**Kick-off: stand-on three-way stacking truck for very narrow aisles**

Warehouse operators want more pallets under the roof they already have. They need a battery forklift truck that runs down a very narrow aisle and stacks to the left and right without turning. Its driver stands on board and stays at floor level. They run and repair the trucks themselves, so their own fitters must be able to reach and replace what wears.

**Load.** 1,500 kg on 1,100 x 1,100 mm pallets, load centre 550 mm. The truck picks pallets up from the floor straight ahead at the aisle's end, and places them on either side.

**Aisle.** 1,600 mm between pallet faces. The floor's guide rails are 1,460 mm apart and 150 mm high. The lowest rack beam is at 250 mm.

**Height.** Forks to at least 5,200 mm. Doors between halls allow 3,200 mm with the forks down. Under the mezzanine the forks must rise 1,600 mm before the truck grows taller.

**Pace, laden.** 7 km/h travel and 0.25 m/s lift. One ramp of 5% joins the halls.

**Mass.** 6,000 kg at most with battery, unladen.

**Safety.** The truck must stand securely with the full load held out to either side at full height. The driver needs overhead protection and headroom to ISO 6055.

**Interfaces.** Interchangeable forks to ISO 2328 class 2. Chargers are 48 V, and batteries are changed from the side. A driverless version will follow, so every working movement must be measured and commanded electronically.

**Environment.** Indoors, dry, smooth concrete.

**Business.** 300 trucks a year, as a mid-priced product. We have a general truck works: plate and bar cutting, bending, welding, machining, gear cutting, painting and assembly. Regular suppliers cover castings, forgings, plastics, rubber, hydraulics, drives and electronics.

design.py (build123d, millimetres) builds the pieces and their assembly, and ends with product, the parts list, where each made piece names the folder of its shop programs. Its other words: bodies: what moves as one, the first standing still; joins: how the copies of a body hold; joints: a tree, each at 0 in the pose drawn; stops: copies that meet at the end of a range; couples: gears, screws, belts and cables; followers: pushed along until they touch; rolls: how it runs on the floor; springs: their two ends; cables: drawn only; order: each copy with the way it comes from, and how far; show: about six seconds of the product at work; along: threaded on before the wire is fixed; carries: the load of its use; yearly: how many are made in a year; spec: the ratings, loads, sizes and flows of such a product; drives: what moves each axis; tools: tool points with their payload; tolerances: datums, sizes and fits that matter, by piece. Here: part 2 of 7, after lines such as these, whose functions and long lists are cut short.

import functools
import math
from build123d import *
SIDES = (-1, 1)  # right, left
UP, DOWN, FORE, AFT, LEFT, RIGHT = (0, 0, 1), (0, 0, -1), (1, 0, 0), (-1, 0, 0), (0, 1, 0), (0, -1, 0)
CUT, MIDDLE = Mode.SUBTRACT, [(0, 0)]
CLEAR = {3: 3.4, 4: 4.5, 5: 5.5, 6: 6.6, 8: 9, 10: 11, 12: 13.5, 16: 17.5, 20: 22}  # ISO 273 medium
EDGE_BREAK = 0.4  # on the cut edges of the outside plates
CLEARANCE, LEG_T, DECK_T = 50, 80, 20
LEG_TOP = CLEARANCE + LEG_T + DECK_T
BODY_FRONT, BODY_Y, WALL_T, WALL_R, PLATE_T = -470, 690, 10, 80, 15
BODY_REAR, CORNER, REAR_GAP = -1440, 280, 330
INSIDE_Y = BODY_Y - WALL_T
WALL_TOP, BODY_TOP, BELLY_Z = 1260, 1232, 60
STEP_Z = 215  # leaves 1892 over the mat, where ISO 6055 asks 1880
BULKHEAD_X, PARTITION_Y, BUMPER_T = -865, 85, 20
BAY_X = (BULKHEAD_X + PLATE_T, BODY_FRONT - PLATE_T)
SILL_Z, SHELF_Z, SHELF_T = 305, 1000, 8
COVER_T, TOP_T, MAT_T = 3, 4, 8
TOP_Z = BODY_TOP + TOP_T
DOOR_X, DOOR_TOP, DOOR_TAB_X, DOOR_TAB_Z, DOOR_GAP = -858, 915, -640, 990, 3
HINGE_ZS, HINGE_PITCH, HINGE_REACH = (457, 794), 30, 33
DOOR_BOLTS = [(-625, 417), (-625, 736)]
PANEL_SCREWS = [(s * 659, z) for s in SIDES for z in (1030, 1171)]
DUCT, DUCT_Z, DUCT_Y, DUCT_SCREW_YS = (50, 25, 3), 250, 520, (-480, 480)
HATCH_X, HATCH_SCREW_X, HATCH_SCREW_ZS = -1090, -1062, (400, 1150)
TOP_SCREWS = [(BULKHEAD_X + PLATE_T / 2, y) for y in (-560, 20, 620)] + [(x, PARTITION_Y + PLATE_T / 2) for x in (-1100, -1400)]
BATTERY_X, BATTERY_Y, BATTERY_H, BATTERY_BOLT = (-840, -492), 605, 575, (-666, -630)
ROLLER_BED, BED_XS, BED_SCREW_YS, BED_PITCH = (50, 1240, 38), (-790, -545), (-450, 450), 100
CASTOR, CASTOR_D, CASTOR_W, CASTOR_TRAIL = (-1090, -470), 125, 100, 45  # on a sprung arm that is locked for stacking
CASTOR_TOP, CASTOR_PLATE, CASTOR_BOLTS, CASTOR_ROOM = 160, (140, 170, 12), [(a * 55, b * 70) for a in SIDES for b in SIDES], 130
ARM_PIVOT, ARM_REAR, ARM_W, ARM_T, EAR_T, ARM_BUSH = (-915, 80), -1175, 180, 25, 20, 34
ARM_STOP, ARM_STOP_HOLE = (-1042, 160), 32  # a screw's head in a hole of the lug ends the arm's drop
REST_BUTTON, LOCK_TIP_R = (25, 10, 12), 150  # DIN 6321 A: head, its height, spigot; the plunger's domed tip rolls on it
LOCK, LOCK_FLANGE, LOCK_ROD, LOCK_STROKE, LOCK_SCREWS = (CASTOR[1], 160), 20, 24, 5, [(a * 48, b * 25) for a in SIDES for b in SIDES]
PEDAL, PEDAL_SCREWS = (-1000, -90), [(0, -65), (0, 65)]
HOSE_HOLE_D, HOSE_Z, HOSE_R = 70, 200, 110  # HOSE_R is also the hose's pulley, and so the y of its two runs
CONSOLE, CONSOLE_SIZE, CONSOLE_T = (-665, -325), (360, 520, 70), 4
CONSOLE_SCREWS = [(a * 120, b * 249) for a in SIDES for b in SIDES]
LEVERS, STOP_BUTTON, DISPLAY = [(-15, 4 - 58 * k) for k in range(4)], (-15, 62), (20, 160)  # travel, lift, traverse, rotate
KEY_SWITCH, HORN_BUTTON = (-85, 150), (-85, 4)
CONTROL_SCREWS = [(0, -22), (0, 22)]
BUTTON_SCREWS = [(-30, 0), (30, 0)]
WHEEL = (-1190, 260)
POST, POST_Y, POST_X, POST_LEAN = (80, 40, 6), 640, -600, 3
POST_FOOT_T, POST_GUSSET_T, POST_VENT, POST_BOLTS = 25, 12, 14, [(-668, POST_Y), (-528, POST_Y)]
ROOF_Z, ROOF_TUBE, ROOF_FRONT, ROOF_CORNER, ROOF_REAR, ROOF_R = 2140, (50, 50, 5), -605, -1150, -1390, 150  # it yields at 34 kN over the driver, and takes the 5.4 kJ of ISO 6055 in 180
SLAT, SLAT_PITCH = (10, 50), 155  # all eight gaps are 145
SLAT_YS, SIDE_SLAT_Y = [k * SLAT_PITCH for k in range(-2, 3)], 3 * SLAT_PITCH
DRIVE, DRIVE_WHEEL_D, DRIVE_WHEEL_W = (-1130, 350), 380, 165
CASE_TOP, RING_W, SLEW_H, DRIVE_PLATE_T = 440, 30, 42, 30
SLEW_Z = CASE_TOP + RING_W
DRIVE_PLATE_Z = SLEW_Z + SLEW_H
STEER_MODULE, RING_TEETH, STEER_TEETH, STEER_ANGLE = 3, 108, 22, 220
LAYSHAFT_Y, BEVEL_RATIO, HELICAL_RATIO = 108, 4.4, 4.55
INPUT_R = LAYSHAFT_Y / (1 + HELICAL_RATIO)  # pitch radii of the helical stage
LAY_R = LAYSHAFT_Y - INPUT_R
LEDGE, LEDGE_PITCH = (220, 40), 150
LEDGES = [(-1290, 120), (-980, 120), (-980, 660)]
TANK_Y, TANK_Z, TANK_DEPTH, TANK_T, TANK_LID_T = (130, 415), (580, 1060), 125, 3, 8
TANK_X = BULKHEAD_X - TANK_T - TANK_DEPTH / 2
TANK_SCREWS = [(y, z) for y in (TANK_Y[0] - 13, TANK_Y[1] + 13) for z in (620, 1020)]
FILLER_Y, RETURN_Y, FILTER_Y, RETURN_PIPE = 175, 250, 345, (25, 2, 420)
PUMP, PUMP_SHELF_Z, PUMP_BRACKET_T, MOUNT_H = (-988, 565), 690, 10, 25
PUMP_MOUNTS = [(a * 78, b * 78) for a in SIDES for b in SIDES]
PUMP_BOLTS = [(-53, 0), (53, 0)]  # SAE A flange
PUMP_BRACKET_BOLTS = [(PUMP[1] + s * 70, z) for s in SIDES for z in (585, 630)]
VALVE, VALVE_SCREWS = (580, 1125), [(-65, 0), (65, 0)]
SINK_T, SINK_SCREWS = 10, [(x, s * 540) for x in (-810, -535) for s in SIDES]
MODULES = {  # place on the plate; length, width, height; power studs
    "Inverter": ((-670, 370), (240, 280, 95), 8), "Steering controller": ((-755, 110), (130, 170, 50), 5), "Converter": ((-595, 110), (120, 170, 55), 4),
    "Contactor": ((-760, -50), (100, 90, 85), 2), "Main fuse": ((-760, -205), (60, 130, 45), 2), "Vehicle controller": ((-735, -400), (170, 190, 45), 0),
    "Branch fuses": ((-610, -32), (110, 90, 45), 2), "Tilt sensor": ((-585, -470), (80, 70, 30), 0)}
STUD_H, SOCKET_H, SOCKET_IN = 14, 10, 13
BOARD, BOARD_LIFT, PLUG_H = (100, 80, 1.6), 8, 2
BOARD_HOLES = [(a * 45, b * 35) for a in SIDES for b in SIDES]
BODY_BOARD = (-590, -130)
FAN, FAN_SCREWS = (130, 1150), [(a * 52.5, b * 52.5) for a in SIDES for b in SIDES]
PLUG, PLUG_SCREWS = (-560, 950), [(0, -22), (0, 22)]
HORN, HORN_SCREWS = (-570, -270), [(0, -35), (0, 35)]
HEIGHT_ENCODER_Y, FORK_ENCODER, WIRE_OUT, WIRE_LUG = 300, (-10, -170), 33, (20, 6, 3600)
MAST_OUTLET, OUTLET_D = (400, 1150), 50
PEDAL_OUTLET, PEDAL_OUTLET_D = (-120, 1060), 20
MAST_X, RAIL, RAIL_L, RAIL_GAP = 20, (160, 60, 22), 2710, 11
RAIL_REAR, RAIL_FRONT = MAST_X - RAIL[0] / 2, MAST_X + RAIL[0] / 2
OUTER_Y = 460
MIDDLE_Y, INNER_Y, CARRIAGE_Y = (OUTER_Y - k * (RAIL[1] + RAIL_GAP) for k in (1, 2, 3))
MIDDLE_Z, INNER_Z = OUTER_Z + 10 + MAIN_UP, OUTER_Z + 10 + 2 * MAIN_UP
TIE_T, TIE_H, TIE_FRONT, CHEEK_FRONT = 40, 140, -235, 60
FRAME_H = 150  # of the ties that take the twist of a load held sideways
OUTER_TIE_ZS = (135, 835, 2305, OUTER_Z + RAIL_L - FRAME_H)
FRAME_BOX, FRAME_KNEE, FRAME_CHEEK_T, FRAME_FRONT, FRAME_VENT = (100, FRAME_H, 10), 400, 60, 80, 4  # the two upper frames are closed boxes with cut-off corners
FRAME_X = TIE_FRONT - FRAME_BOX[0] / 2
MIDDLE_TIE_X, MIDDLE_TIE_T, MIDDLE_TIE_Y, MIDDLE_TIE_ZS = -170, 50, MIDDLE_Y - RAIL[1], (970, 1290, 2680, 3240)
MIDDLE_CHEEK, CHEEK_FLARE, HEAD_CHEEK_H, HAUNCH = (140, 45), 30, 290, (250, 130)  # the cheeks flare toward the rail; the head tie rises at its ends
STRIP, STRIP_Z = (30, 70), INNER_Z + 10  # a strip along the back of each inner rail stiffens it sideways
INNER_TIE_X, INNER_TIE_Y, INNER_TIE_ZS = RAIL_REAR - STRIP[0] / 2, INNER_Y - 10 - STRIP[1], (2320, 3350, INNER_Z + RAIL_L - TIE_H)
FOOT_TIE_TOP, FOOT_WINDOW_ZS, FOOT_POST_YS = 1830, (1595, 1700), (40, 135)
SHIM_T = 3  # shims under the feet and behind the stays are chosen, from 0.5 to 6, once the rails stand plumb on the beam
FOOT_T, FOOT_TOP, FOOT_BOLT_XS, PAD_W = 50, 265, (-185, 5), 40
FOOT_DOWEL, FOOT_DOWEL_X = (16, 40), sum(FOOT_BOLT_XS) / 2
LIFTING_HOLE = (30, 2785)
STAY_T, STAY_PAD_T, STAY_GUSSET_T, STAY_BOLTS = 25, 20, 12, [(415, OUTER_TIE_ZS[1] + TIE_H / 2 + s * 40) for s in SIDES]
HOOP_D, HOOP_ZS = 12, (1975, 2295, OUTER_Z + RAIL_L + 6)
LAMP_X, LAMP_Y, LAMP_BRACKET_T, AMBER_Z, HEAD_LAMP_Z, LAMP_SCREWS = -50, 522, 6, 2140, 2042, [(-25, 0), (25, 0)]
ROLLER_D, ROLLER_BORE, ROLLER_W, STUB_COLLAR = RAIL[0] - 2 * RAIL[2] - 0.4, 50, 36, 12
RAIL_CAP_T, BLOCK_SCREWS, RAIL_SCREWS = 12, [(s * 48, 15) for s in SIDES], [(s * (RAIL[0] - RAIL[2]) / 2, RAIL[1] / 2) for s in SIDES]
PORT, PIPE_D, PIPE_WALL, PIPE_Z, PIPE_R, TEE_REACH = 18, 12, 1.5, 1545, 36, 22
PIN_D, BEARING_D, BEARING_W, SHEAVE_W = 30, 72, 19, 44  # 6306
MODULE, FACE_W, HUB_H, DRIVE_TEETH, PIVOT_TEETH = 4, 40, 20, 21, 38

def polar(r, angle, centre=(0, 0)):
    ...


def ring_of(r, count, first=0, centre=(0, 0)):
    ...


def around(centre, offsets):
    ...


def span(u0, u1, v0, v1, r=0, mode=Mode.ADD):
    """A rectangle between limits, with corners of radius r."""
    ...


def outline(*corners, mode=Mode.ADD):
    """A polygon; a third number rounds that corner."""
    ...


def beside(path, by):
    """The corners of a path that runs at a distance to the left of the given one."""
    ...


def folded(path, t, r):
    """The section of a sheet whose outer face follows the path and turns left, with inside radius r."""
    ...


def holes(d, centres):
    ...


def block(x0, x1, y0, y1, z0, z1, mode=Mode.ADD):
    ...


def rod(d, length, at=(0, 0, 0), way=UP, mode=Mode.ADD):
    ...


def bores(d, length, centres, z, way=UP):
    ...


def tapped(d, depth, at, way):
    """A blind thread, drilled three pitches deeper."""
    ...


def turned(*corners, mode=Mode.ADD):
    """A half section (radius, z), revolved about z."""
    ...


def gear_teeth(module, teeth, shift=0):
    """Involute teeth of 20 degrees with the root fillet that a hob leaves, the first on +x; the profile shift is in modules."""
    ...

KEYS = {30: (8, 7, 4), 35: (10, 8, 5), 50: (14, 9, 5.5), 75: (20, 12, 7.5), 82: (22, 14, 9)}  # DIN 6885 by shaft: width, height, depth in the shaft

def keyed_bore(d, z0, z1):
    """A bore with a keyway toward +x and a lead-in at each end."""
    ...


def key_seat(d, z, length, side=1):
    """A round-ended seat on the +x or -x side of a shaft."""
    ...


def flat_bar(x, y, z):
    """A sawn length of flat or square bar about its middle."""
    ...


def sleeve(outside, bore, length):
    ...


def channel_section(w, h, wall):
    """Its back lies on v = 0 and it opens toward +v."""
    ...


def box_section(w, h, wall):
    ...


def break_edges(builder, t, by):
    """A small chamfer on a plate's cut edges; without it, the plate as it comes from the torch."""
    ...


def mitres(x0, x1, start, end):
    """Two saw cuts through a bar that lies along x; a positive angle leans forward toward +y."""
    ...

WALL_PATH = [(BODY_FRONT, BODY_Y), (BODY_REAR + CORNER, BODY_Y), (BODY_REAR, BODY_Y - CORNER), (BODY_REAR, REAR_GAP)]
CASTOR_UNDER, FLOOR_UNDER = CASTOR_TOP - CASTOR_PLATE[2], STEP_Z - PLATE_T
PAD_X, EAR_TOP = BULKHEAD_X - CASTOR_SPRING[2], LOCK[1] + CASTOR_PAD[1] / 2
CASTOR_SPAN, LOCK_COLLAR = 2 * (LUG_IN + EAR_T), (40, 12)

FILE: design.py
def make_rest_button():  # its head also centres the spring
    r, h, spigot = REST_BUTTON[0] / 2, REST_BUTTON[1], REST_BUTTON[2] / 2 + 0.01
    with BuildPart() as button:
        turned((0, -h), (spigot - 0.8, -h), (spigot, 0.8 - h), (spigot, 0), (r, 0), (r, h - 1), (r - 1, h), (0, h))
    return button.part


def make_castor_ear():  # its tail meets the floor plate at the end of the arm's rise
    (x, z), under = ARM_PIVOT, ARM_STOP[1] - 24
    with BuildPart() as ear:
        with BuildSketch(Plane.XZ):
            outline((ARM_REAR, EAR_TOP), (PAD_X + 10, EAR_TOP, 20), (x + 36, z + 15, 40), (x + 36, CLEARANCE, 28), (x - 32, CLEARANCE, 28), (ARM_STOP[0] + 32, under, 40), (CASTOR[0] - 10, under, 40), (ARM_REAR, CASTOR_TOP))
            holes(ARM_BUSH, [ARM_PIVOT])
            holes(12, [ARM_STOP])
        extrude(amount=EAR_T / 2, both=True)
    return ear.part


def make_castor_lug():
    rear = ARM_STOP[0] - 38
    with BuildPart() as lug:
        with BuildSketch(Plane.XZ):
            outline((BULKHEAD_X, FLOOR_UNDER), (rear, FLOOR_UNDER), (rear, ARM_STOP[1] - 30, 20), (ARM_PIVOT[0] - 45, BELLY_Z - 15, 40), (BULKHEAD_X - 15, BELLY_Z - 15, 20), (BULKHEAD_X, BELLY_Z))
            holes(PIN_D, [ARM_PIVOT])
            holes(ARM_STOP_HOLE, [ARM_STOP])
        extrude(amount=EAR_T / 2, both=True)
    return lug.part


def make_castor_pin():
    return headed_pin(CASTOR_SPAN)


def make_castor_lock():  # oil in a closed cylinder, whose seat valve is open only while its coil is fed
    r, half = LOCK_ROD / 2 + 0.05, LOCK_COLLAR[1] / 2 + LOCK_STROKE
    with BuildPart() as lock:
        with BuildSketch():
            RectangleRounded(124, 76, 10)
            holes(CLEAR[12], LOCK_SCREWS)
        extrude(amount=LOCK_FLANGE)
        rod(72, 110)
        rod(36, 50, (0, 0, 110))
        turned((0, 0), (r, 0), (r, 50 - half), (LOCK_COLLAR[0] / 2 + 0.05, 50 - half), (LOCK_COLLAR[0] / 2 + 0.05, 50 + half), (0, 50 + half), mode=CUT)
    return lock.part


def make_lock_plunger():  # a light spring in the cylinder keeps its tip on the rest button
    r, tip, (d, h) = LOCK_ROD / 2, PAD_X + REST_BUTTON[1] - BAY_X[0], LOCK_COLLAR
    with BuildPart() as plunger:
        with BuildSketch(Plane.XZ):
            outline((0, tip - 1), (r, tip - 1), (r, 50 - h / 2), (d / 2, 50 - h / 2), (d / 2, 50 + h / 2), (0, 50 + h / 2))
            with Locations((0, tip + LOCK_TIP_R)):
                Circle(LOCK_TIP_R, mode=Mode.INTERSECT)
        revolve(axis=Axis.Z)
    return plunger.part


# ---------------------------------------------------------------- covers, console and guard

def make_battery_door(edge=EDGE_BREAK):
    bottom, top = SILL_Z + DOOR_GAP, DOOR_TAB_Z - DOOR_GAP
    with BuildPart() as door:
        with BuildSketch(Plane.XY.offset(bottom)):
            folded([(DOOR_X + DOOR_GAP, -BODY_Y), (BODY_FRONT + COVER_T, -BODY_Y), (BODY_FRONT + COVER_T, -555)], COVER_T, COVER_T)
        extrude(amount=DOOR_TOP - DOOR_GAP - bottom)
        with BuildSketch(Plane.XZ.offset(BODY_Y)):
            left, right = DOOR_X + DOOR_GAP, DOOR_TAB_X - DOOR_GAP
            outline((left, bottom), (right, bottom), (right, top, 12), (left, top, 12))
        extrude(amount=-COVER_T)
        with BuildSketch(Plane.XZ.offset(BODY_Y)):
            with Locations((-668, 873)):  # hand slot
                SlotOverall(200, 32)
            with Locations(*[(DOOR_X + HINGE_REACH, z + s * HINGE_PITCH / 2) for z in HINGE_ZS for s in SIDES]):
                Circle(CLEAR[6] / 2)
        extrude(amount=-COVER_T, mode=CUT)
        for y, z in DOOR_BOLTS:
            rod(CLEAR[8], COVER_T, (BODY_FRONT, y, z), FORE, CUT)
        break_edges(door, COVER_T, edge)
    return door.part


def hinge_leaf(side, knuckles):
    with BuildPart() as leaf:
        block(side * 6.2, side * 45, -3, 0, -28, 28)
        for z0, z1 in knuckles:
            rod(12, z1 - z0, (0, -6.1, z0))
            block(0, side * 7, -3, -0.5, z0, z1)
        rod(6, 56, (0, -6.1, -28)) if side < 0 else rod(6.1, 56, (0, -6.1, -28), mode=CUT)
        for s in SIDES:
            rod(CLEAR[6], 3, (side * HINGE_REACH, 0, s * HINGE_PITCH / 2), RIGHT, CUT)
    return leaf.part


def make_wall_leaf():
    return hinge_leaf(-1, [(-28, -12), (12, 28)])


def make_door_leaf():
    return hinge_leaf(1, [(-11.9, 11.9)])


def make_door_bolt():
    with BuildPart() as bolt:
        turned((0, -16), (3.4, -16), (4, -15.4), (4, 0), (8, 0), (6, 10), (0, 10))
        with BuildSketch(Plane.XZ):
            outline((-6, 2), (6, 2), (20, 12, 4), (14, 20, 4), (0, 9), (-14, 20, 4), (-20, 12, 4))
        extrude(amount=1.5, both=True)
    return bolt.part


def make_rear_door(edge=EDGE_BREAK):
    path = beside([(HATCH_X + 50, BODY_Y), *WALL_PATH[1:3], (BODY_REAR, PARTITION_Y - 8)], -COVER_T)
    slant = Plane(((path[1][0] + path[2][0]) / 2, (path[1][1] + path[2][1]) / 2, 900), x_dir=(1, 1, 0), z_dir=(1, -1, 0))
    with BuildPart() as door:
        with BuildSketch(Plane.XY.offset(STEP_Z + DOOR_GAP)):
            folded(path, COVER_T, WALL_R + WALL_T)
        extrude(amount=WALL_TOP - STEP_Z - DOOR_GAP)
        with BuildSketch(slant):
            with GridLocations(110, 30, 2, 9):
                SlotOverall(90, 10)
        extrude(amount=COVER_T + 1, both=True, mode=CUT)
        for z in HATCH_SCREW_ZS:
            rod(CLEAR[6], COVER_T, (HATCH_SCREW_X, BODY_Y, z), LEFT, CUT)
            rod(CLEAR[6], COVER_T, (BODY_REAR, PARTITION_Y + PLATE_T / 2, z), AFT, CUT)
        break_edges(door, COVER_T, edge)
    return door.part


def make_vent_panel():
    with BuildPart() as panel:
        with BuildSketch(Plane.YZ):
            span(-BODY_Y, BODY_Y, SHELF_Z - 10, TOP_Z, r=4)
            with Locations((0, 1130)), GridLocations(88, 27, 7, 7):
                SlotOverall(60, 11, mode=CUT)
            holes(CLEAR[6], PANEL_SCREWS)
            holes(OUTLET_D, [MAST_OUTLET])  # for the cables to the mast
        extrude(amount=COVER_T)
    return panel.part


def grommet(hole, t, lip=2):
    r = hole / 2
    with BuildPart() as ring:
        turned((r - 3, -3, 1), (r + lip, -3, 1), (r + lip, 0), (r, 0), (r, t), (r + 2, t), (r + 2, t + 3, 1), (r - 3, t + 3, 1))
    return ring.part


def make_grommet():
    return grommet(OUTLET_D, COVER_T)


def make_cable_bush():
    return grommet(PEDAL_OUTLET_D, PLATE_T)


def make_shelf_bush():  # keeps the charging gas from the contactor
    return grommet(PEDAL_OUTLET_D, SHELF_T, lip=1)


def make_cable_duct():
    with BuildPart() as duct:
        with BuildSketch():
            channel_section(*DUCT)
        extrude(amount=DUCT_Y, both=True)
        for y in DUCT_SCREW_YS:
            rod(CLEAR[6], DUCT[2], (0, 0, y), LEFT, CUT)
    return duct.part


def make_top_cover(edge=EDGE_BREAK):  # it lifts off between the posts
    _, side, back, _ = beside(WALL_PATH, WALL_T + 1)
    notch_x, notch_y = POST_BOLTS[0][0] - 22, POST_Y - 38
    with BuildPart() as cover:
        with BuildSketch():
            outline((BODY_FRONT, -notch_y), (BODY_FRONT, notch_y), (notch_x, notch_y, 10), (notch_x, side[1]), (*side, WALL_R), (*back, WALL_R), (back[0], PARTITION_Y - 6),
                    (BULKHEAD_X - 6, PARTITION_Y - 6, 10), (BULKHEAD_X - 6, -notch_y, 10))
            span(CONSOLE[0] - 125, CONSOLE[0] + 125, CONSOLE[1] - 180, CONSOLE[1] + 200, r=20, mode=CUT)
            holes(CLEAR[6], TOP_SCREWS)
            holes(4, around(CONSOLE, CONSOLE_SCREWS))
            holes(24, [WHEEL])
            holes(CLEAR[5], around(WHEEL, BUTTON_SCREWS))
        extrude(amount=TOP_T)
        break_edges(cover, TOP_T, edge)
    return cover.part


def make_desk_mat():
    with BuildPart() as mat:
        with BuildSketch():
            span(BAY_X[0] + 10, BODY_FRONT - 5, CONSOLE[1] + CONSOLE_SIZE[1] / 2 + 5, 590, r=20)
        extrude(amount=MAT_T)
    return mat.part


CONSOLE_WALL = 2.9  # what is left of the sheet after forming


def console_tool():
    """The inside of the console: a drafted, rounded hump."""
    length, width, height = CONSOLE_SIZE
    with BuildPart() as hump:
        with BuildSketch():
            RectangleRounded(length - 56, width - 56, 45)
        extrude(amount=height - CONSOLE_WALL, taper=12)
        fillet(hump.faces().sort_by(Axis.Z)[-1].edges(), 14)
    return hump.part


def make_console():
    length, width, _ = CONSOLE_SIZE
    with BuildPart() as console:
        add(offset(console_tool(), CONSOLE_WALL, mode=Mode.PRIVATE))
        split(bisect_by=Plane.XY)
        with BuildSketch():
            Rectangle(length, width)
        extrude(amount=CONSOLE_WALL)
        add(console_tool(), mode=CUT)
        bores(CLEAR[4], CONSOLE_WALL, CONSOLE_SCREWS, 0)
        top = CONSOLE_SIZE[2] - CONSOLE_WALL
        bores(25, CONSOLE_WALL, LEVERS + [KEY_SWITCH, HORN_BUTTON, DISPLAY], top)
        bores(42, CONSOLE_WALL, [STOP_BUTTON], top)
        bores(CLEAR[4], CONSOLE_WALL, [p for c in LEVERS + [KEY_SWITCH, HORN_BUTTON] for p in around(c, CONTROL_SCREWS)] + around(STOP_BUTTON, BUTTON_SCREWS) + around(DISPLAY, BUTTON_SCREWS), top)
    return console.part


HIP_PAD_T = 50


def make_hip_pad():
    rear, low = BODY_REAR + CORNER + 40, TOP_Z + 5
    with BuildPart() as pad:
        with BuildSketch(Plane.XZ):
            outline((rear, 1100, 30), (BULKHEAD_X - 12, 1100, 30), (BULKHEAD_X - 12, low, 20), (-695, low, 20), (-695, 1318, 20), (-850, 1285, 200), (-965, 1300, 80), (-1055, 1367, 40), (rear, 1367, 20))
        extrude(amount=HIP_PAD_T / 2, both=True)
        fillet([e for f in pad.faces().filter_by(Axis.Y) for e in f.edges()], 12)
    return pad.part


def make_lever_base():
    with BuildPart() as base:
        with BuildSketch():
            RectangleRounded(40, 56, 5)
        extrude(amount=-40)
        block(-13, 13, -6.1, 6.1, -22, 0, CUT)
        rod(6, 14, (0, -7, -12), LEFT)
        bores(4, 12, CONTROL_SCREWS, 0, DOWN)
    return base.part


def control_lever(height):
    with BuildPart() as lever:
        turned((0, -6), (4, -6), (4, height - 26), (8, height - 22), (10, height - 2, 5), (0, height))
        rod(16, 12, (0, -6, -12), LEFT)
        rod(6.1, 12, (0, -6, -12), LEFT, CUT)
    return lever.part


def make_travel_lever():
    return control_lever(76)


def make_finger_lever():
    return control_lever(34)


def make_stop_button():
    with BuildPart() as button:
        turned((0, 0), (11, 0), (11, 12), (20, 12), (20, 22, 5), (0, 25))
        block(-38, 38, -24, 24, -45, 0)
        bores(4, 12, BUTTON_SCREWS, 0, DOWN)
    return button.part


def make_key_switch():
    with BuildPart() as switch:
        block(-18, 18, -28, 28, -40, 0)
        turned((0, 0), (12, 0), (12, 8, 2), (0, 8))
        bores(4, 12, CONTROL_SCREWS, 0, DOWN)
    return switch.part


def make_horn_button():
    with BuildPart() as button:
        block(-18, 18, -28, 28, -40, 0)
        turned((0, 0), (12, 0), (12, 6), (10, 6), (10, 11, 3), (0, 12))
        bores(4, 12, CONTROL_SCREWS, 0, DOWN)
    return button.part


def make_display():
    with BuildPart() as display:
        with BuildSketch(Plane.XZ):
            outline((-45, 0), (40, 0), (45, 42, 5), (-45, 14, 4))
        extrude(amount=35, both=True)
        rod(18, 14, way=DOWN)
        bores(4, 12, BUTTON_SCREWS, 0)
    return display.part


def make_steering_sensor():
    with BuildPart() as sensor:
        turned((0, -45), (38, -45), (38, 0), (7.05, 0), (7.05, -20), (12.05, -20), (12.05, -30), (0, -30))
        bores(5, 12, BUTTON_SCREWS, 0, DOWN)
    return sensor.part


def make_steering_spindle():
    with BuildPart() as spindle:
        turned((0, -29.9), (12, -29.9), (12, -20.1), (7, -20.1), (7, 40), (0, 40))
    return spindle.part


def make_steering_wheel():
    with BuildPart() as wheel:
        turned((7, 15), (20, 15), (24, 46, 4), (0, 46), (0, 40), (7, 40))
        turned((94, 27, 9), (116, 27, 9), (116, 49, 9), (94, 49, 9))
        with Locations((0, 0, 35)), PolarLocations(58, 3, 100):
            Box(90, 18, 8)
        rod(12, 40, (*polar(105, 220), 40))
        rod(36, 52, (*polar(105, 220), 72))
        fillet(wheel.edges().filter_by(GeomType.CIRCLE).sort_by(Axis.Z)[-1], 14)
    return wheel.part


POST_Z = (BODY_TOP + POST_FOOT_T, ROOF_Z - ROOF_TUBE[1] / 2)
POST_L = (POST_Z[1] - POST_Z[0]) / math.cos(math.radians(POST_LEAN))
ROOF_PATH = [(ROOF_FRONT, POST_Y), (ROOF_CORNER, POST_Y), (ROOF_REAR, POST_Y + ROOF_REAR - ROOF_CORNER)]
ROOF_PATH += [(x, -y) for x, y in ROOF_PATH[::-1]]
SLAT_FRONT = ROOF_FRONT - ROOF_TUBE[0]


def make_post():
    with BuildPart() as post:
        with BuildSketch(Plane.XY.offset(-20)):
            box_section(*POST)
        extrude(amount=POST_L + 40)
        split(bisect_by=Plane((0, 0, 0), z_dir=(polar(1, 90 - POST_LEAN)[0], 0, polar(1, 90 - POST_LEAN)[1])))
        split(bisect_by=Plane((0, 0, POST_L), z_dir=(polar(1, 90 - POST_LEAN)[0], 0, polar(1, 90 - POST_LEAN)[1])), keep=Keep.BOTTOM)
    return post.part


def make_post_foot():
    with BuildPart() as foot:
        with BuildSketch():
            span(POST_BOLTS[0][0] - 20, POST_BOLTS[1][0] + 20, -36, 36, r=10)
            holes(CLEAR[16], [(x, 0) for x, _ in POST_BOLTS])
            holes(POST_VENT, [(POST_X, 0)])
        extrude(amount=POST_FOOT_T)
    return foot.part


def make_post_gusset():
    lean = math.tan(math.radians(POST_LEAN))
    x, z = POST_X - lean * (POST_Z[1] - POST_Z[0]) - POST[0] / 2 / math.cos(math.radians(POST_LEAN)), POST_Z[1]
    with BuildPart() as gusset:
        with BuildSketch(Plane.XZ):
            outline((x, z), (x - 170, z), (x - 170, z - 12), (x - 12, z - 12, 150), (x - 12 + 180 * lean, z - 190), (x + 190 * lean, z - 190))
        extrude(amount=POST_GUSSET_T / 2, both=True)
    return gusset.part


def make_roof_hoop():
    with BuildPart() as hoop:
        with BuildLine():
            FilletPolyline(*ROOF_PATH, radius=ROOF_R)
        with BuildSketch(Plane((*ROOF_PATH[0], 0), x_dir=LEFT, z_dir=AFT)):
            box_section(*ROOF_TUBE)
        sweep()
    return hoop.part


def make_roof_bar():
    with BuildPart() as bar:
        with BuildSketch(Plane.XZ):
            box_section(*ROOF_TUBE)
        extrude(amount=POST_Y - ROOF_TUBE[0] / 2, both=True)
    return bar.part


def make_roof_slat():
    return flat_bar(SLAT_FRONT - ROOF_REAR - ROOF_TUBE[0] / 2, *SLAT)


SIDE_SLAT_REAR = ROOF_CORNER - (POST_Y - SIDE_SLAT_Y) + ROOF_TUBE[0] / 2 * math.sqrt(2)


def make_side_slat():
    with BuildPart() as slat:
        with BuildSketch():
            half = SLAT[0] / 2
            outline((SLAT_FRONT, -half), (SLAT_FRONT, half), (SIDE_SLAT_REAR + half, half), (SIDE_SLAT_REAR - half, -half))
        extrude(amount=SLAT[1] / 2, both=True)
    return slat.part


# ---------------------------------------------------------------- drive and steering, about the steering axis

WHEEL_Z = DRIVE_WHEEL_D / 2
WHEEL_BOLTS, CASE_BOLTS, SLEW_BOLTS = ring_of(50, 6), ring_of(115, 6), ring_of(147.5, 6, STEER_ANGLE + 30)
STEER_AXIS = polar(STEER_MODULE * (RING_TEETH + STEER_TEETH) / 2, STEER_ANGLE)
STEER_BOLTS = ring_of(62, 4, STEER_ANGLE + 45)
LEDGE_BOLTS = [(x + s * LEDGE_PITCH / 2, y) for x, y in LEDGES for s in SIDES]
DRIVE_PLATE_TOP = DRIVE_PLATE_Z + DRIVE_PLATE_T
STEER_SHAFT, STEER_KEY, STEER_HUB, STEER_NECK, STEER_MOTOR_H, END_WASHER = 30, 50, (50, 30), 66, 335, (40, 11, 6)
PINION_TOP = SLEW_Z + 2
NECK_Z, PINION_UNDER = PINION_TOP + 4, PINION_TOP - RING_W - STEER_HUB[1]  # the gearbox's neck brings its output bearing down to the pinion
MOTOR_PILOT, SLEW_BORE, SLEW_RACE, SLEW_PILOT, CASE_PILOT_H = 50, 200, 260, (272, 5), RING_W + 12


def make_gear_case():
    with BuildPart() as case:
        with BuildSketch(Plane.XY.offset(CASE_TOP - 56)):
            Circle(128)
            with Locations((0, LAYSHAFT_Y)):
                Circle(96)
        extrude(amount=56)
        with BuildSketch(Plane.XZ.offset(-86)):
            with Locations((0, WHEEL_Z)):
                Circle(100)
            span(-62, 62, WHEEL_Z, CASE_TOP - 50)
        extrude(amount=-72)
        rod(130, 110, (0, -22, WHEEL_Z), LEFT)
        pilot, top = SLEW_BORE / 2 - 0.05, CASE_TOP + CASE_PILOT_H  # it centres the ring gear and, through it, enters the slewing bearing
        turned((0, CASE_TOP), (pilot, CASE_TOP), (pilot, top - 1), (pilot - 1, top), (pilot - 12, top), (pilot - 12, CASE_TOP + 10), (0, CASE_TOP + 10))
        rod(60.1, 174, (0, -22, WHEEL_Z), LEFT, CUT)
        rod(176, 24, (0, 127.9, WHEEL_Z), LEFT, CUT)
        rod(42, 52, (0, LAYSHAFT_Y, WHEEL_Z + 40), UP, CUT)
        rod(28.1, 190, (0, LAYSHAFT_Y, WHEEL_Z + 40), UP, CUT)
        rod(180, 22.2, (0, LAYSHAFT_Y, CASE_TOP - 50.1), UP, CUT)
        rod(46, 22.2, (0, 0, CASE_TOP - 50.1), UP, CUT)
        rod(36.1, 60, (0, 0, CASE_TOP - 50), UP, CUT)
        bores(10, 26, CASE_BOLTS, CASE_TOP, DOWN)
    return case.part


def make_wheel_shaft():
    with BuildPart() as shaft:
        turned((0, -50), (30, -50), (30, -40), (66, -40), (66, -22.1), (30, -22.1), (30, 128), (84, 128), (84, 151.8), (0, 151.8))
        bores(12, 18, WHEEL_BOLTS, -40)
    return shaft.part


def make_layshaft():
    with BuildPart() as shaft:
        z = CASE_TOP - 50
        turned((0, WHEEL_Z + 44), (19, WHEEL_Z + 44), (19, WHEEL_Z + 88), (14, WHEEL_Z + 88), (14, z), (LAY_R - 0.2, z), (LAY_R - 0.2, z + 22), (14, z + 22), (14, z + 28), (0, z + 28))
    return shaft.part


def make_input_pinion():
    z = CASE_TOP - 50
    with BuildPart() as pinion:
        turned((0, z), (INPUT_R, z), (INPUT_R, z + 22), (18, z + 22), (18, z + 70), (12, z + 70), (12, z + 35), (0, z + 35))
    return pinion.part


def make_drive_wheel():
    r, w = DRIVE_WHEEL_D / 2, DRIVE_WHEEL_W / 2
    with BuildPart() as wheel:
        turned((30.05, -58), (120, -58), (140, -w), (r, -w, 12), (r, w, 12), (140, w), (135, -40), (30.05, -40))
        bores(CLEAR[12], 18, WHEEL_BOLTS, -58)
    return wheel.part


def make_ring_gear():
    with BuildPart() as gear:
        with BuildSketch():
            gear_teeth(STEER_MODULE, RING_TEETH)
        extrude(amount=RING_W)
        r = SLEW_BORE / 2
        turned((0, 0), (r + 1, 0), (r, 1), (r, RING_W - 1), (r + 1, RING_W), (0, RING_W), mode=CUT)
        bores(CLEAR[10], RING_W, CASE_BOLTS, 0)
    return gear.part

def make_slewing_inner_ring():
    r = SLEW_RACE / 2
    with BuildPart() as ring:
        turned((SLEW_BORE / 2, 0), (r, 0), (r, 16), (r + 6, 16), (r + 6, 28), (r, 28), (r, SLEW_H), (SLEW_BORE / 2, SLEW_H))
        bores(CLEAR[10], SLEW_H, CASE_BOLTS, 0)
    return ring.part


def make_slewing_outer_ring():
    r, pilot, top = SLEW_RACE / 2 + 0.05, SLEW_PILOT[0] / 2, SLEW_H + SLEW_PILOT[1]
    with BuildPart() as ring:
        turned((r, 4), (160, 4), (160, SLEW_H), (pilot, SLEW_H), (pilot, top - 1), (pilot - 1, top), (r, top), (r, 28.05), (r + 6, 28.05), (r + 6, 15.95), (r, 15.95))
        bores(10, 26, SLEW_BOLTS, SLEW_H, DOWN)
    return ring.part


def make_drive_plate():
    right, front = PARTITION_Y + PLATE_T + 2, BULKHEAD_X - 2
    with BuildPart() as plate:
        with BuildSketch():
            outline((front, right), (front, 415), (front - 58, 415, 15), (front - 58, 505, 15), (front, 505), (front, INSIDE_Y - 2), (-1090, INSIDE_Y - 2, 30), (-1400, 370, 60), (-1400, right, 10))
            holes(SLEW_PILOT[0] + 0.1, [DRIVE])
            holes(STEER_NECK, around(DRIVE, [STEER_AXIS]))
            holes(CLEAR[12], LEDGE_BOLTS)
            holes(CLEAR[10], around(DRIVE, SLEW_BOLTS))
            holes(8, around(DRIVE, around(STEER_AXIS, STEER_BOLTS)))
        extrude(amount=DRIVE_PLATE_T)
    return plate.part


def end_bell(r, z, height):
    """A motor's light-metal end shield with cooling slots."""
    turned((r - 12, z), (r + 5, z), (r + 5, z + height, 8), (15.05, z + height), (15.05, z + height - 14), (r - 12, z + height - 14))
    with Locations((0, 0, z + height / 2 - 4)), PolarLocations(r, 20):
        Box(30, 14, height - 32, mode=CUT)


def make_traction_motor():
    with BuildPart() as motor:
        turned((15.05, -8), (SLEW_BORE / 2 - 0.05, -8), (SLEW_BORE / 2 - 0.05, 0), (128, 0), (128, 15), (100, 15), (100, 280), (60.5, 280), (60.5, 25), (15.05, 25))
        block(-30, 30, 90, 126, 210, 270)
        bores(CLEAR[10], 15, CASE_BOLTS, 0)
    return motor.part


def make_traction_bell():
    with BuildPart() as bell:
        end_bell(100, 280, 70)
    return bell.part


def make_traction_brake():
    with BuildPart() as brake:
        turned((15.05, 350), (78, 350), (78, 372), (75, 372), (75, 405, 4), (24, 405), (24, 390), (15.05, 390))
    return brake.part


def make_traction_rotor():
    end = CASE_TOP - 15 - DRIVE_PLATE_Z
    with BuildPart() as rotor:
        turned((0, end), (12, end), (12, end + 35), (15, end + 35), (15, 25.1), (22, 25.1), (22, 50), (60, 50), (60, 255), (22, 255), (22, 335.9), (15, 335.9), (15, 388), (0, 388))
    return rotor.part


def output_socket(d, z=0):
    """The room inside a gearmotor's face for its output shaft and that shaft's bearing."""
    turned((0, z - 8), (d / 2 + 3.05, z - 8), (d / 2 + 3.05, z + 10), (d / 2 + 10.05, z + 10), (d / 2 + 10.05, z + 30), (0, z + 30), mode=CUT)


def output_shaft(d, reach, key, collar=9):
    with BuildPart() as shaft:
        r = d / 2
        turned((0, -reach), (r - 1, -reach), (r, 1 - reach), (r, -collar), (r + 3, -collar), (r + 3, 10.1), (r + 10, 10.1), (r + 10, 29.9), (0, 29.9))
        key_seat(d, key / 2 + 4 - reach, key)
    return shaft.part


def make_steering_motor():
    with BuildPart() as motor:
        with BuildSketch():
            RectangleRounded(108, 108, 10, rotation=STEER_ANGLE)
            holes(CLEAR[8], STEER_BOLTS)
        extrude(amount=12)
        neck, end, top = STEER_NECK / 2 - 0.05, NECK_Z - DRIVE_PLATE_TOP, STEER_MOTOR_H
        turned((0, end), (neck - 1, end), (neck, end + 1), (neck, 0), (48, 0), (48, 95), (55, 95), (55, 130), (52, 130), (52, top - 70), (55, top - 70), (55, top - 25, 6), (30, top - 25), (30, top, 4), (0, top))
        output_socket(STEER_SHAFT, end + 8)
    return motor.part


STEER_SHAFT_Z = NECK_Z + 8
STEER_REACH = STEER_SHAFT_Z - PINION_UNDER - 1  # it ends 1 inside the hub, so that the end washer clamps the pinion to the collar


def make_steering_shaft():
    with BuildPart() as shaft:
        add(output_shaft(STEER_SHAFT, STEER_REACH, STEER_KEY, STEER_SHAFT_Z - PINION_TOP))
        bores(10, 24, MIDDLE, -STEER_REACH)
    return shaft.part


def make_end_washer():
    return sleeve(*END_WASHER)


def hub_pinion(module, teeth, width, bore, hub, hub_h=HUB_H, shift=0):
    """A pinion with a hub above its teeth, a keyway and a set screw over the key."""
    with BuildPart() as pinion:
        with BuildSketch():
            gear_teeth(module, teeth, shift)
        extrude(amount=width)
        turned((0, width), (hub / 2, width), (hub / 2, width + hub_h - 1), (hub / 2 - 1, width + hub_h), (0, width + hub_h))
        keyed_bore(bore, 0, width + hub_h)
        rod(8, hub / 2, (0, 0, width + HUB_H / 2), FORE, CUT)
    return pinion.part


def make_steering_pinion():
    return hub_pinion(STEER_MODULE, STEER_TEETH, RING_W, STEER_SHAFT, *STEER_HUB)


def parallel_key(d, length, square=False):
    """It lies in the seat on the +x side of a shaft of diameter d; form A, or B with square ends."""
    w, h, depth = KEYS[d]
    with BuildPart() as key:
        with BuildSketch(Plane.YZ.offset(d / 2 - depth)):
            Rectangle(w, length) if square else SlotOverall(length, w, rotation=90)
        extrude(amount=h)
    return key.part


# ---------------------------------------------------------------- hydraulic unit

TANK_FRONT = BULKHEAD_X - TANK_T
TANK_REAR = TANK_FRONT - TANK_DEPTH
PUMP_Z = PUMP_SHELF_Z + MOUNT_H


def make_tank_shell():
    with BuildPart() as shell:
        with BuildSketch(Plane.XY.offset(TANK_Z[0])):
            folded([(TANK_FRONT, TANK_Y[1]), (TANK_REAR, TANK_Y[1]), (TANK_REAR, TANK_Y[0]), (TANK_FRONT, TANK_Y[0])], TANK_T, TANK_T)
        extrude(amount=TANK_Z[1] - TANK_Z[0])
    return shell.part


def make_tank_back():
    with BuildPart() as back:
        with BuildSketch(Plane.YZ):
            span(TANK_Y[0] - 26, TANK_Y[1] + 26, TANK_Z[0] - 12, TANK_Z[1] + 16, r=5)
            holes(CLEAR[8], TANK_SCREWS)
        extrude(amount=-TANK_T)
    return back.part


def tank_end():
    outline((TANK_FRONT, TANK_Y[1]), (TANK_REAR, TANK_Y[1], 2 * TANK_T), (TANK_REAR, TANK_Y[0], 2 * TANK_T), (TANK_FRONT, TANK_Y[0]))


def make_tank_bottom():
    with BuildPart() as bottom:
        with BuildSketch():
            tank_end()
        extrude(amount=-TANK_T)
    return bottom.part


def make_tank_lid():
    with BuildPart() as lid:
        with BuildSketch():
            tank_end()
            holes(PORT, [(TANK_X, FILLER_Y), (TANK_X, RETURN_Y)])
            holes(62, [(TANK_X, FILTER_Y)])
            holes(6, around((TANK_X, FILTER_Y), ring_of(46, 2, 90)))
        extrude(amount=TANK_LID_T)
    return lid.part


def make_return_pipe():  # leads lowered oil in below the level
    d, wall, length = RETURN_PIPE
    return sleeve(d, d - 2 * wall, length)


def make_oil_filter():
    with BuildPart() as head:
        turned((0, -430), (30, -430), (30, 0), (55, 0), (55, 8), (38, 8), (38, 48), (41, 48), (41, 58, 4), (0, 62))
        rod(30, 52, (0, 0, 30), AFT)
        bores(CLEAR[6], 8, ring_of(46, 2, 90), 0)
    return head.part


def make_filler_cap():
    with BuildPart() as cap:
        turned((0, -10), (PORT / 2, -10), (PORT / 2, 0), (15, 0), (15, 22), (26, 22), (26, 42, 5), (0, 42))
    return cap.part


def make_pump_bracket():
    with BuildPart() as bracket:
        with BuildSketch(Plane.XZ):
            folded([(BULKHEAD_X, 562), (BULKHEAD_X, PUMP_SHELF_Z), (PUMP[0] - 102, PUMP_SHELF_Z)], PUMP_BRACKET_T, 15)
        extrude(amount=100, both=True)
        rod(140, PUMP_BRACKET_T, (PUMP[0], 0, PUMP_SHELF_Z), DOWN, CUT)
        bores(8, PUMP_BRACKET_T, around((PUMP[0], 0), PUMP_MOUNTS), PUMP_SHELF_Z, DOWN)
        for y, z in PUMP_BRACKET_BOLTS:
            rod(CLEAR[12], PUMP_BRACKET_T, (BULKHEAD_X, y - PUMP[1], z), AFT, CUT)
    return bracket.part


def make_rubber_mount():
    with BuildPart() as mount:
        turned((0, -10), (4, -10), (4, 0), (17, 0), (15, MOUNT_H / 2), (17, MOUNT_H), (4, MOUNT_H), (4, MOUNT_H - 12), (0, MOUNT_H - 12))
    return mount.part


def make_pump_motor():
    with BuildPart() as motor:
        with BuildSketch():
            RectangleRounded(190, 190, 17)
            holes(CLEAR[8], PUMP_MOUNTS)
        extrude(amount=15)
        rod(190, 260)
        block(-125, -85, -35, 35, 190, 250)
        bores(10, 22, PUMP_BOLTS, 0)
        rod(82.6, 8, mode=CUT)
    return motor.part


def make_pump_bell():
    with BuildPart() as bell:
        end_bell(95, 260, 65)
        rod(32, 14, (0, 0, 311))
    return bell.part


def make_gear_pump():
    with BuildPart() as pump:
        with BuildSketch():
            SlotOverall(130, 60)
            Circle(48)
            holes(CLEAR[10], PUMP_BOLTS)
        extrude(amount=-14)
        with BuildSketch():
            RectangleRounded(84, 96, 12)
        extrude(amount=-125)
        rod(82.5, 6)
        rod(32, 14, (0, -46, -85), RIGHT)
        rod(24, 22, (-36, 26, -85), AFT)
    return pump.part


def make_valve_block():
    with BuildPart() as valve:
        block(-80, 80, -40, 40, 0, 65)
        for x in (0, 38):  # holding and lowering solenoids
            rod(34, 55, (x, 5, 65))
        rod(22, 20, (-38, 5, 65))
        for y in (-22, 0, 22):
            rod(20, 4, (-80, y, 32), AFT)
        bores(CLEAR[8], 65, VALVE_SCREWS, 0)
    return valve.part


# ---------------------------------------------------------------- electrics

def module_holes(size):
    return [(a * (size[0] / 2 - 9), b * (size[1] / 2 - 9)) for a in SIDES for b in SIDES if a == b or min(size[:2]) > 135]


MODULE_SCREWS = [p for at, size, _ in MODULES.values() for p in around(at, module_holes(size))] + around(HORN, HORN_SCREWS)


def make_heat_sink_plate():
    with BuildPart() as plate:
        with BuildSketch():
            span(BAY_X[0] + 20, BAY_X[1] - 25, -560, 560, r=10)
            holes(CLEAR[6], SINK_SCREWS)
            holes(6, MODULE_SCREWS)
            holes(3, around(BODY_BOARD, BOARD_HOLES))
        extrude(amount=SINK_T)
    return plate.part


def stud_places(size, count):
    return [(size[1] - 60) * (k / (count - 1) - 0.5) for k in range(count)]


def module(size, studs=0, gap=0):
    """A bought electronic unit: foot plate, case, keyed socket and power studs."""
    length, width, height = size
    with BuildPart() as unit:
        with BuildSketch():
            RectangleRounded(length, width, 5)
            holes(CLEAR[6], module_holes(size))
        extrude(amount=6)
        with BuildSketch():
            RectangleRounded(length - 4, width - 36, 6)
        extrude(amount=height)
        x = length / 2 - SOCKET_IN
        for s in SIDES:
            block(x - 7, x + 7, s * gap / 2, s * min(width / 2 - 19, 60), height, height + SOCKET_H)
        for y in stud_places(size, studs):
            rod(14, STUD_H, (0, y, height))
    return unit.part


def make_io_board():
    with BuildPart() as board:
        with BuildSketch():
            Rectangle(*BOARD[:2])
            holes(3.2, BOARD_HOLES)
        extrude(amount=BOARD[2])
    return board.part


def make_fan():
    with BuildPart() as fan:
        with BuildSketch():
            RectangleRounded(120, 120, 6)
            holes(114, [(0, 0)])
            holes(CLEAR[4], FAN_SCREWS)
            Circle(24)
            with PolarLocations(40, 7):
                Rectangle(38, 16, rotation=12)
        extrude(amount=25)
        for r in (30, 37, 44, 51):
            for z in (0, 23):
                turned((r - 1, z), (r + 1, z), (r + 1, z + 2), (r - 1, z + 2))
    return fan.part


def make_horn():
    with BuildPart() as horn:
        block(-20, 20, -45, 45, 0, 6)
        block(-4, 4, -14, 14, 0, 55)
        rod(50, 26, (-18, 0, 55), FORE)
        rod(80, 14, (8, 0, 55), FORE)
        bores(CLEAR[6], 6, HORN_SCREWS, 0)
    return horn.part


def make_roller_bed():
    width, length, height = ROLLER_BED
    with BuildPart() as bed:
        with BuildSketch(Plane.XZ):
            channel_section(width, height - 8, 3)
        extrude(amount=length / 2, both=True)
        for k in range(-6, 7):
            rod(32, width - 8, (4 - width / 2, k * BED_PITCH, height - 16), FORE)
            rod(10, width, (-width / 2, k * BED_PITCH, height - 16), FORE)
        bores(CLEAR[8], 3, [(0, y) for y in BED_SCREW_YS], 0)
    return bed.part


def make_battery_plug():
    with BuildPart() as plug:
        with BuildSketch():
            RectangleRounded(150, 70, 6)
            holes(CLEAR[6], PLUG_SCREWS)
        extrude(amount=34)
    return plug.part


def make_battery_box():
    x0, x1 = BATTERY_X
    with BuildPart() as tray:
        block(x0, x1, -BATTERY_Y, BATTERY_Y, 0, BATTERY_H)
        block(x0 + 5, x1 - 5, 6 - BATTERY_Y, BATTERY_Y - 6, 6, BATTERY_H, CUT)
        for x in (x0 + 70, x1 - 70):  # lifting eyes
            rod(34, 2 * BATTERY_Y, (x, -BATTERY_Y, BATTERY_H - 28), LEFT, CUT)
        block(BATTERY_BOLT[0] - 40, BATTERY_BOLT[0] + 40, BATTERY_BOLT[1] - 22, -BATTERY_Y, 0, 10)
        bores(CLEAR[12], 10, [BATTERY_BOLT], 0)
    return tray.part


CELL, CELL_ROWS = (84.5, 199.5, 505), (4, 6)


def make_battery_cells():
    with BuildPart() as cells:
        with Locations((sum(BATTERY_X) / 2, 0, 6)):
            Box(CELL[0] * CELL_ROWS[0], CELL[1] * CELL_ROWS[1], 20, align=(Align.CENTER, Align.CENTER, Align.MIN))
            with GridLocations(*CELL[:2], *CELL_ROWS):
                Box(CELL[0] - 2, CELL[1] - 2, CELL[2], align=(Align.CENTER, Align.CENTER, Align.MIN))
        with BuildSketch(Plane.XY.offset(6 + CELL[2])):
            with Locations((sum(BATTERY_X) / 2, 0)):
                with GridLocations(*CELL[:2], *CELL_ROWS):  # filling plugs
                    Rectangle(34, 34)
                with GridLocations(*CELL[:2], CELL_ROWS[0], CELL_ROWS[1] - 1):  # links from post to post
                    SlotOverall(110, 30, rotation=90)
                with GridLocations(2 * CELL[0], CELL[1] * CELL_ROWS[1] - 70, 2, 2):
                    SlotOverall(114, 28)
        extrude(amount=18)
    return cells.part


def make_pedal():
    with BuildPart() as pedal:
        with BuildSketch(Plane.XZ):
            outline((-65, 0), (65, 0), (65, 42, 8), (-65, 18, 6))
        extrude(amount=52, both=True)
        block(-30, 30, -76, 76, 0, 6)
        bores(CLEAR[6], 6, PEDAL_SCREWS, 0)
    return pedal.part


def make_down_switch():
    with BuildPart() as switch:
        block(-40, 40, -18, 18, 0, 6)
        block(-19, 19, -18, 18, 0, 85)
        block(-9, 19, -12, 12, 85, 107)
        bores(CLEAR[6], 6, BUTTON_SCREWS, 0)
    return switch.part


def make_height_encoder():
    with BuildPart() as encoder:
        block(-40, 40, -20, 20, -6, 0)
        block(-22, 22, -20, 20, -30, 0)
        rod(72, 40, (-20, 0, -50), FORE)
        bores(CLEAR[6], 6, BUTTON_SCREWS, 0, DOWN)
    return encoder.part


# ---------------------------------------------------------------- mast

def make_mast_rail():
    with BuildPart() as rail:
        with BuildSketch():
            channel_section(*RAIL)
        extrude(amount=RAIL_L)
        for at in RAIL_SCREWS:
            tapped(10, 22, (*at, RAIL_L), DOWN)
    return rail.part


CAP_BLOCK_SCREWS = around((0, RAIL[2]), BLOCK_SCREWS)


def make_rail_cap():  # on the outer and middle rails it holds the upper side roller; on the inner rails it stops the carriage 22 past its stroke
    with BuildPart() as cap:
        with BuildSketch():
            span(-RAIL[0] / 2, RAIL[0] / 2, 2, RAIL[1], r=4)
            holes(CLEAR[10], RAIL_SCREWS)
            holes(CLEAR[6], CAP_BLOCK_SCREWS)
        extrude(amount=RAIL_CAP_T)
    return cap.part


OUTER_TIE_Y = OUTER_Y + TIE_T
OUTER_CHEEK_L = CHEEK_FRONT - TIE_FRONT
CORNER_L = (OUTER_Y - FRAME_KNEE) * math.sqrt(2)  # along its middle, from the mitre to the cheek
FRAME_CHEEK_REAR = FRAME_X + OUTER_Y - FRAME_KNEE - FRAME_BOX[0] / math.sqrt(2) + FRAME_CHEEK_T / 2
TIE_CUTS, CORNER_CUTS, CHEEK_CUTS = (-FRAME_KNEE, FRAME_KNEE, -22.5, 22.5), (0, CORNER_L, -22.5, -45), (FRAME_CHEEK_REAR, FRAME_FRONT, 45, 0)
CHEEK_RISE = MIDDLE_CHEEK[0] * math.tan(math.radians(CHEEK_FLARE))


def make_outer_cheek():
    return flat_bar(OUTER_CHEEK_L, TIE_T, TIE_H)


def make_upper_cheek():
    with BuildPart() as cheek:
        block(FRAME_CHEEK_REAR - FRAME_CHEEK_T, FRAME_FRONT + 1, -FRAME_CHEEK_T / 2, FRAME_CHEEK_T / 2, -FRAME_H / 2, FRAME_H / 2)
        mitres(*CHEEK_CUTS)
    return cheek.part


def make_left_top_cheek():  # tapped for a lifting eye
    with BuildPart() as cheek:
        add(make_upper_cheek())
        rod(20, FRAME_CHEEK_T, (LIFTING_HOLE[0], -FRAME_CHEEK_T / 2, LIFTING_HOLE[1] - OUTER_TIE_ZS[-1] - FRAME_H / 2), LEFT, CUT)
    return cheek.part


def make_top_cheek():
    with BuildPart() as cheek:
        add(mirror(make_left_top_cheek(), Plane.XZ, mode=Mode.PRIVATE))
    return cheek.part


def frame_box(x0, x1, start, end):
    """A mitred length of the upper frames' box section, along x."""
    with BuildPart() as tube:
        with BuildSketch(Plane.YZ.offset(x0 - FRAME_BOX[0])):
            box_section(*FRAME_BOX)
        extrude(amount=x1 - x0 + 2 * FRAME_BOX[0])
        mitres(x0, x1, start, end)
    return tube.part


def make_outer_tie():
    with BuildPart() as tie:
        add(frame_box(*TIE_CUTS))
        rod(FRAME_VENT, FRAME_BOX[2], (0, 0, -FRAME_H / 2), UP, CUT)
    return tie.part


def make_tie_corner():
    return frame_box(*CORNER_CUTS)


def make_stay_tie():
    with BuildPart() as tie:
        Box(TIE_T, 2 * OUTER_TIE_Y, TIE_H)
        for y, z in STAY_BOLTS:
            for s in SIDES:
                rod(16, TIE_T, (-TIE_T / 2, s * y, z - OUTER_TIE_ZS[1] - TIE_H / 2), FORE, CUT)
    return tie.part


def make_bottom_tie():
    with BuildPart() as tie:
        with BuildSketch(Plane.YZ):
            Rectangle(2 * OUTER_TIE_Y, TIE_H)
            holes(HOSE_HOLE_D, [(y, HOSE_Z - OUTER_TIE_ZS[0] - TIE_H / 2) for y in (0, HOSE_R)])
            holes(6, around((HEIGHT_ENCODER_Y, 0), BUTTON_SCREWS))
        extrude(amount=TIE_T / 2, both=True)
    return tie.part


def flared_cheek(height, top_rise):
    """A length of flat bar that stands on the back of a middle rail, sawn so that it is tallest there."""
    w = MIDDLE_CHEEK[0] / 2
    with BuildPart() as cheek:
        with BuildSketch(Plane.XZ):
            outline((-w, 0), (w, -CHEEK_RISE), (w, height + top_rise), (-w, height))
        extrude(amount=MIDDLE_CHEEK[1] / 2, both=True)
    return cheek.part


def make_middle_cheek():
    return flared_cheek(FRAME_H, CHEEK_RISE)


def make_head_cheek():
    return flared_cheek(HEAD_CHEEK_H, 0)


def make_middle_tie():
    return flat_bar(MIDDLE_TIE_T, 2 * MIDDLE_TIE_Y, FRAME_H)


def make_head_tie():
    half = [(MIDDLE_TIE_Y, 0), (MIDDLE_TIE_Y, FRAME_H + HAUNCH[1]), (MIDDLE_TIE_Y - 15, FRAME_H + HAUNCH[1]), (HAUNCH[0], FRAME_H, 20)]
    with BuildPart() as tie:
        with BuildSketch(Plane.YZ):
            outline(*half, *[(-y, *rest) for y, *rest in half[::-1]])
        extrude(amount=MIDDLE_TIE_T / 2, both=True)
    return tie.part


def make_inner_strip():
    return flat_bar(*STRIP, INNER_Z + RAIL_L - STRIP_Z)


def make_inner_tie():
    return flat_bar(STRIP[0], 2 * INNER_TIE_Y, TIE_H)


def make_foot_tie():  # the chain anchors stand in its two windows; hose and cable pass the wide one
    with BuildPart() as tie:
        with BuildSketch(Plane.YZ):
            span(-INNER_TIE_Y, INNER_TIE_Y, STRIP_Z, FOOT_TIE_TOP)
            for side, y in zip(SIDES, FOOT_POST_YS):
                span(y, side * INNER_Y, *FOOT_WINDOW_ZS, r=15, mode=CUT)
        extrude(amount=STRIP[0] / 2, both=True)
    return tie.part


def make_mast_foot():
    height = FOOT_TOP - LEG_TOP - SHIM_T
    with BuildPart() as foot:
        with BuildSketch(Plane.XZ):
            span(FOOT_BOLT_XS[0] - 45, FOOT_BOLT_XS[1] + 45, 0, height, r=8)
        extrude(amount=FOOT_T / 2, both=True)
        bores(CLEAR[20], height, [(x, 0) for x in FOOT_BOLT_XS], 0)
        bores(FOOT_DOWEL[0] + 0.25, height, [(FOOT_DOWEL_X, 0)], 0)
    return foot.part


DOUBLER_T, DOUBLER_ZS = 10, [(475, OUTER_TIE_ZS[1]), (OUTER_TIE_ZS[1] + TIE_H, 1170)]


def doubler(z0, z1):
    with BuildPart() as plate:
        with BuildSketch(Plane.XZ):
            span(RAIL_REAR + 12, RAIL_FRONT - 25, z0, z1, r=5)
        extrude(amount=DOUBLER_T / 2, both=True)
    return plate.part


def make_lower_doubler():
    return doubler(*DOUBLER_ZS[0])


def make_upper_doubler():
    return doubler(*DOUBLER_ZS[1])


HOOP_PATH = [(0, OUTER_Y + HOOP_D / 2), (-330, OUTER_Y + HOOP_D / 2), (-330, -OUTER_Y - HOOP_D / 2), (0, -OUTER_Y - HOOP_D / 2)]
HOOP_R = 30


def make_hose_guard():
    with BuildPart() as hoop:
        with BuildLine():
            FilletPolyline(*HOOP_PATH, radius=HOOP_R)
        with BuildSketch(Plane((*HOOP_PATH[0], 0), z_dir=AFT)):
            Circle(HOOP_D / 2)
        sweep()
    return hoop.part


def make_lamp_bracket():
    with BuildPart() as bracket:
        with BuildSketch(Plane.YZ):
            outline((OUTER_Y, 1990), (LAMP_Y + 52, 1990, 12), (LAMP_Y + 52, AMBER_Z + 32, 12), (OUTER_Y, AMBER_Z + 32))
            for z in (AMBER_Z, HEAD_LAMP_Z):
                holes(CLEAR[6], around((LAMP_Y, z), LAMP_SCREWS))
                holes(14, [(LAMP_Y, z)])
        extrude(amount=LAMP_BRACKET_T / 2, both=True)
    return bracket.part


def make_amber_lamp():
    with BuildPart() as lamp:
        with BuildSketch():
            RectangleRounded(96, 56, 14)
        extrude(amount=62)
        fillet(lamp.faces().sort_by(Axis.Z)[-1].edges(), 10)
        bores(6, 18, LAMP_SCREWS, 0)
    return lamp.part


def make_head_lamp():
    with BuildPart() as lamp:
        with BuildSketch(Plane.XY.offset(84)):
            RectangleRounded(94, 90, 20)
        extrude(amount=-84, taper=8)
        bores(6, 18, LAMP_SCREWS, 0)
    return lamp.part


def make_head_lamp_lens():
    with BuildPart() as lens:
        with BuildSketch(Plane.XY.offset(84)):
            RectangleRounded(84, 80, 15)
        extrude(amount=8)
        fillet(lens.faces().sort_by(Axis.Z)[-1].edges(), 5)
    return lens.part


STUB_L = STUB_COLLAR + ROLLER_W


def make_roller_stub():
    r = ROLLER_BORE / 2 + 0.01  # m6
    with BuildPart() as stub:
        turned((0, 0), (r + 6, 0), (r + 6, STUB_COLLAR), (r, STUB_COLLAR), (r, STUB_L - 1.2), (r - 1, STUB_L - 0.2), (0, STUB_L - 0.2))
    return stub.part
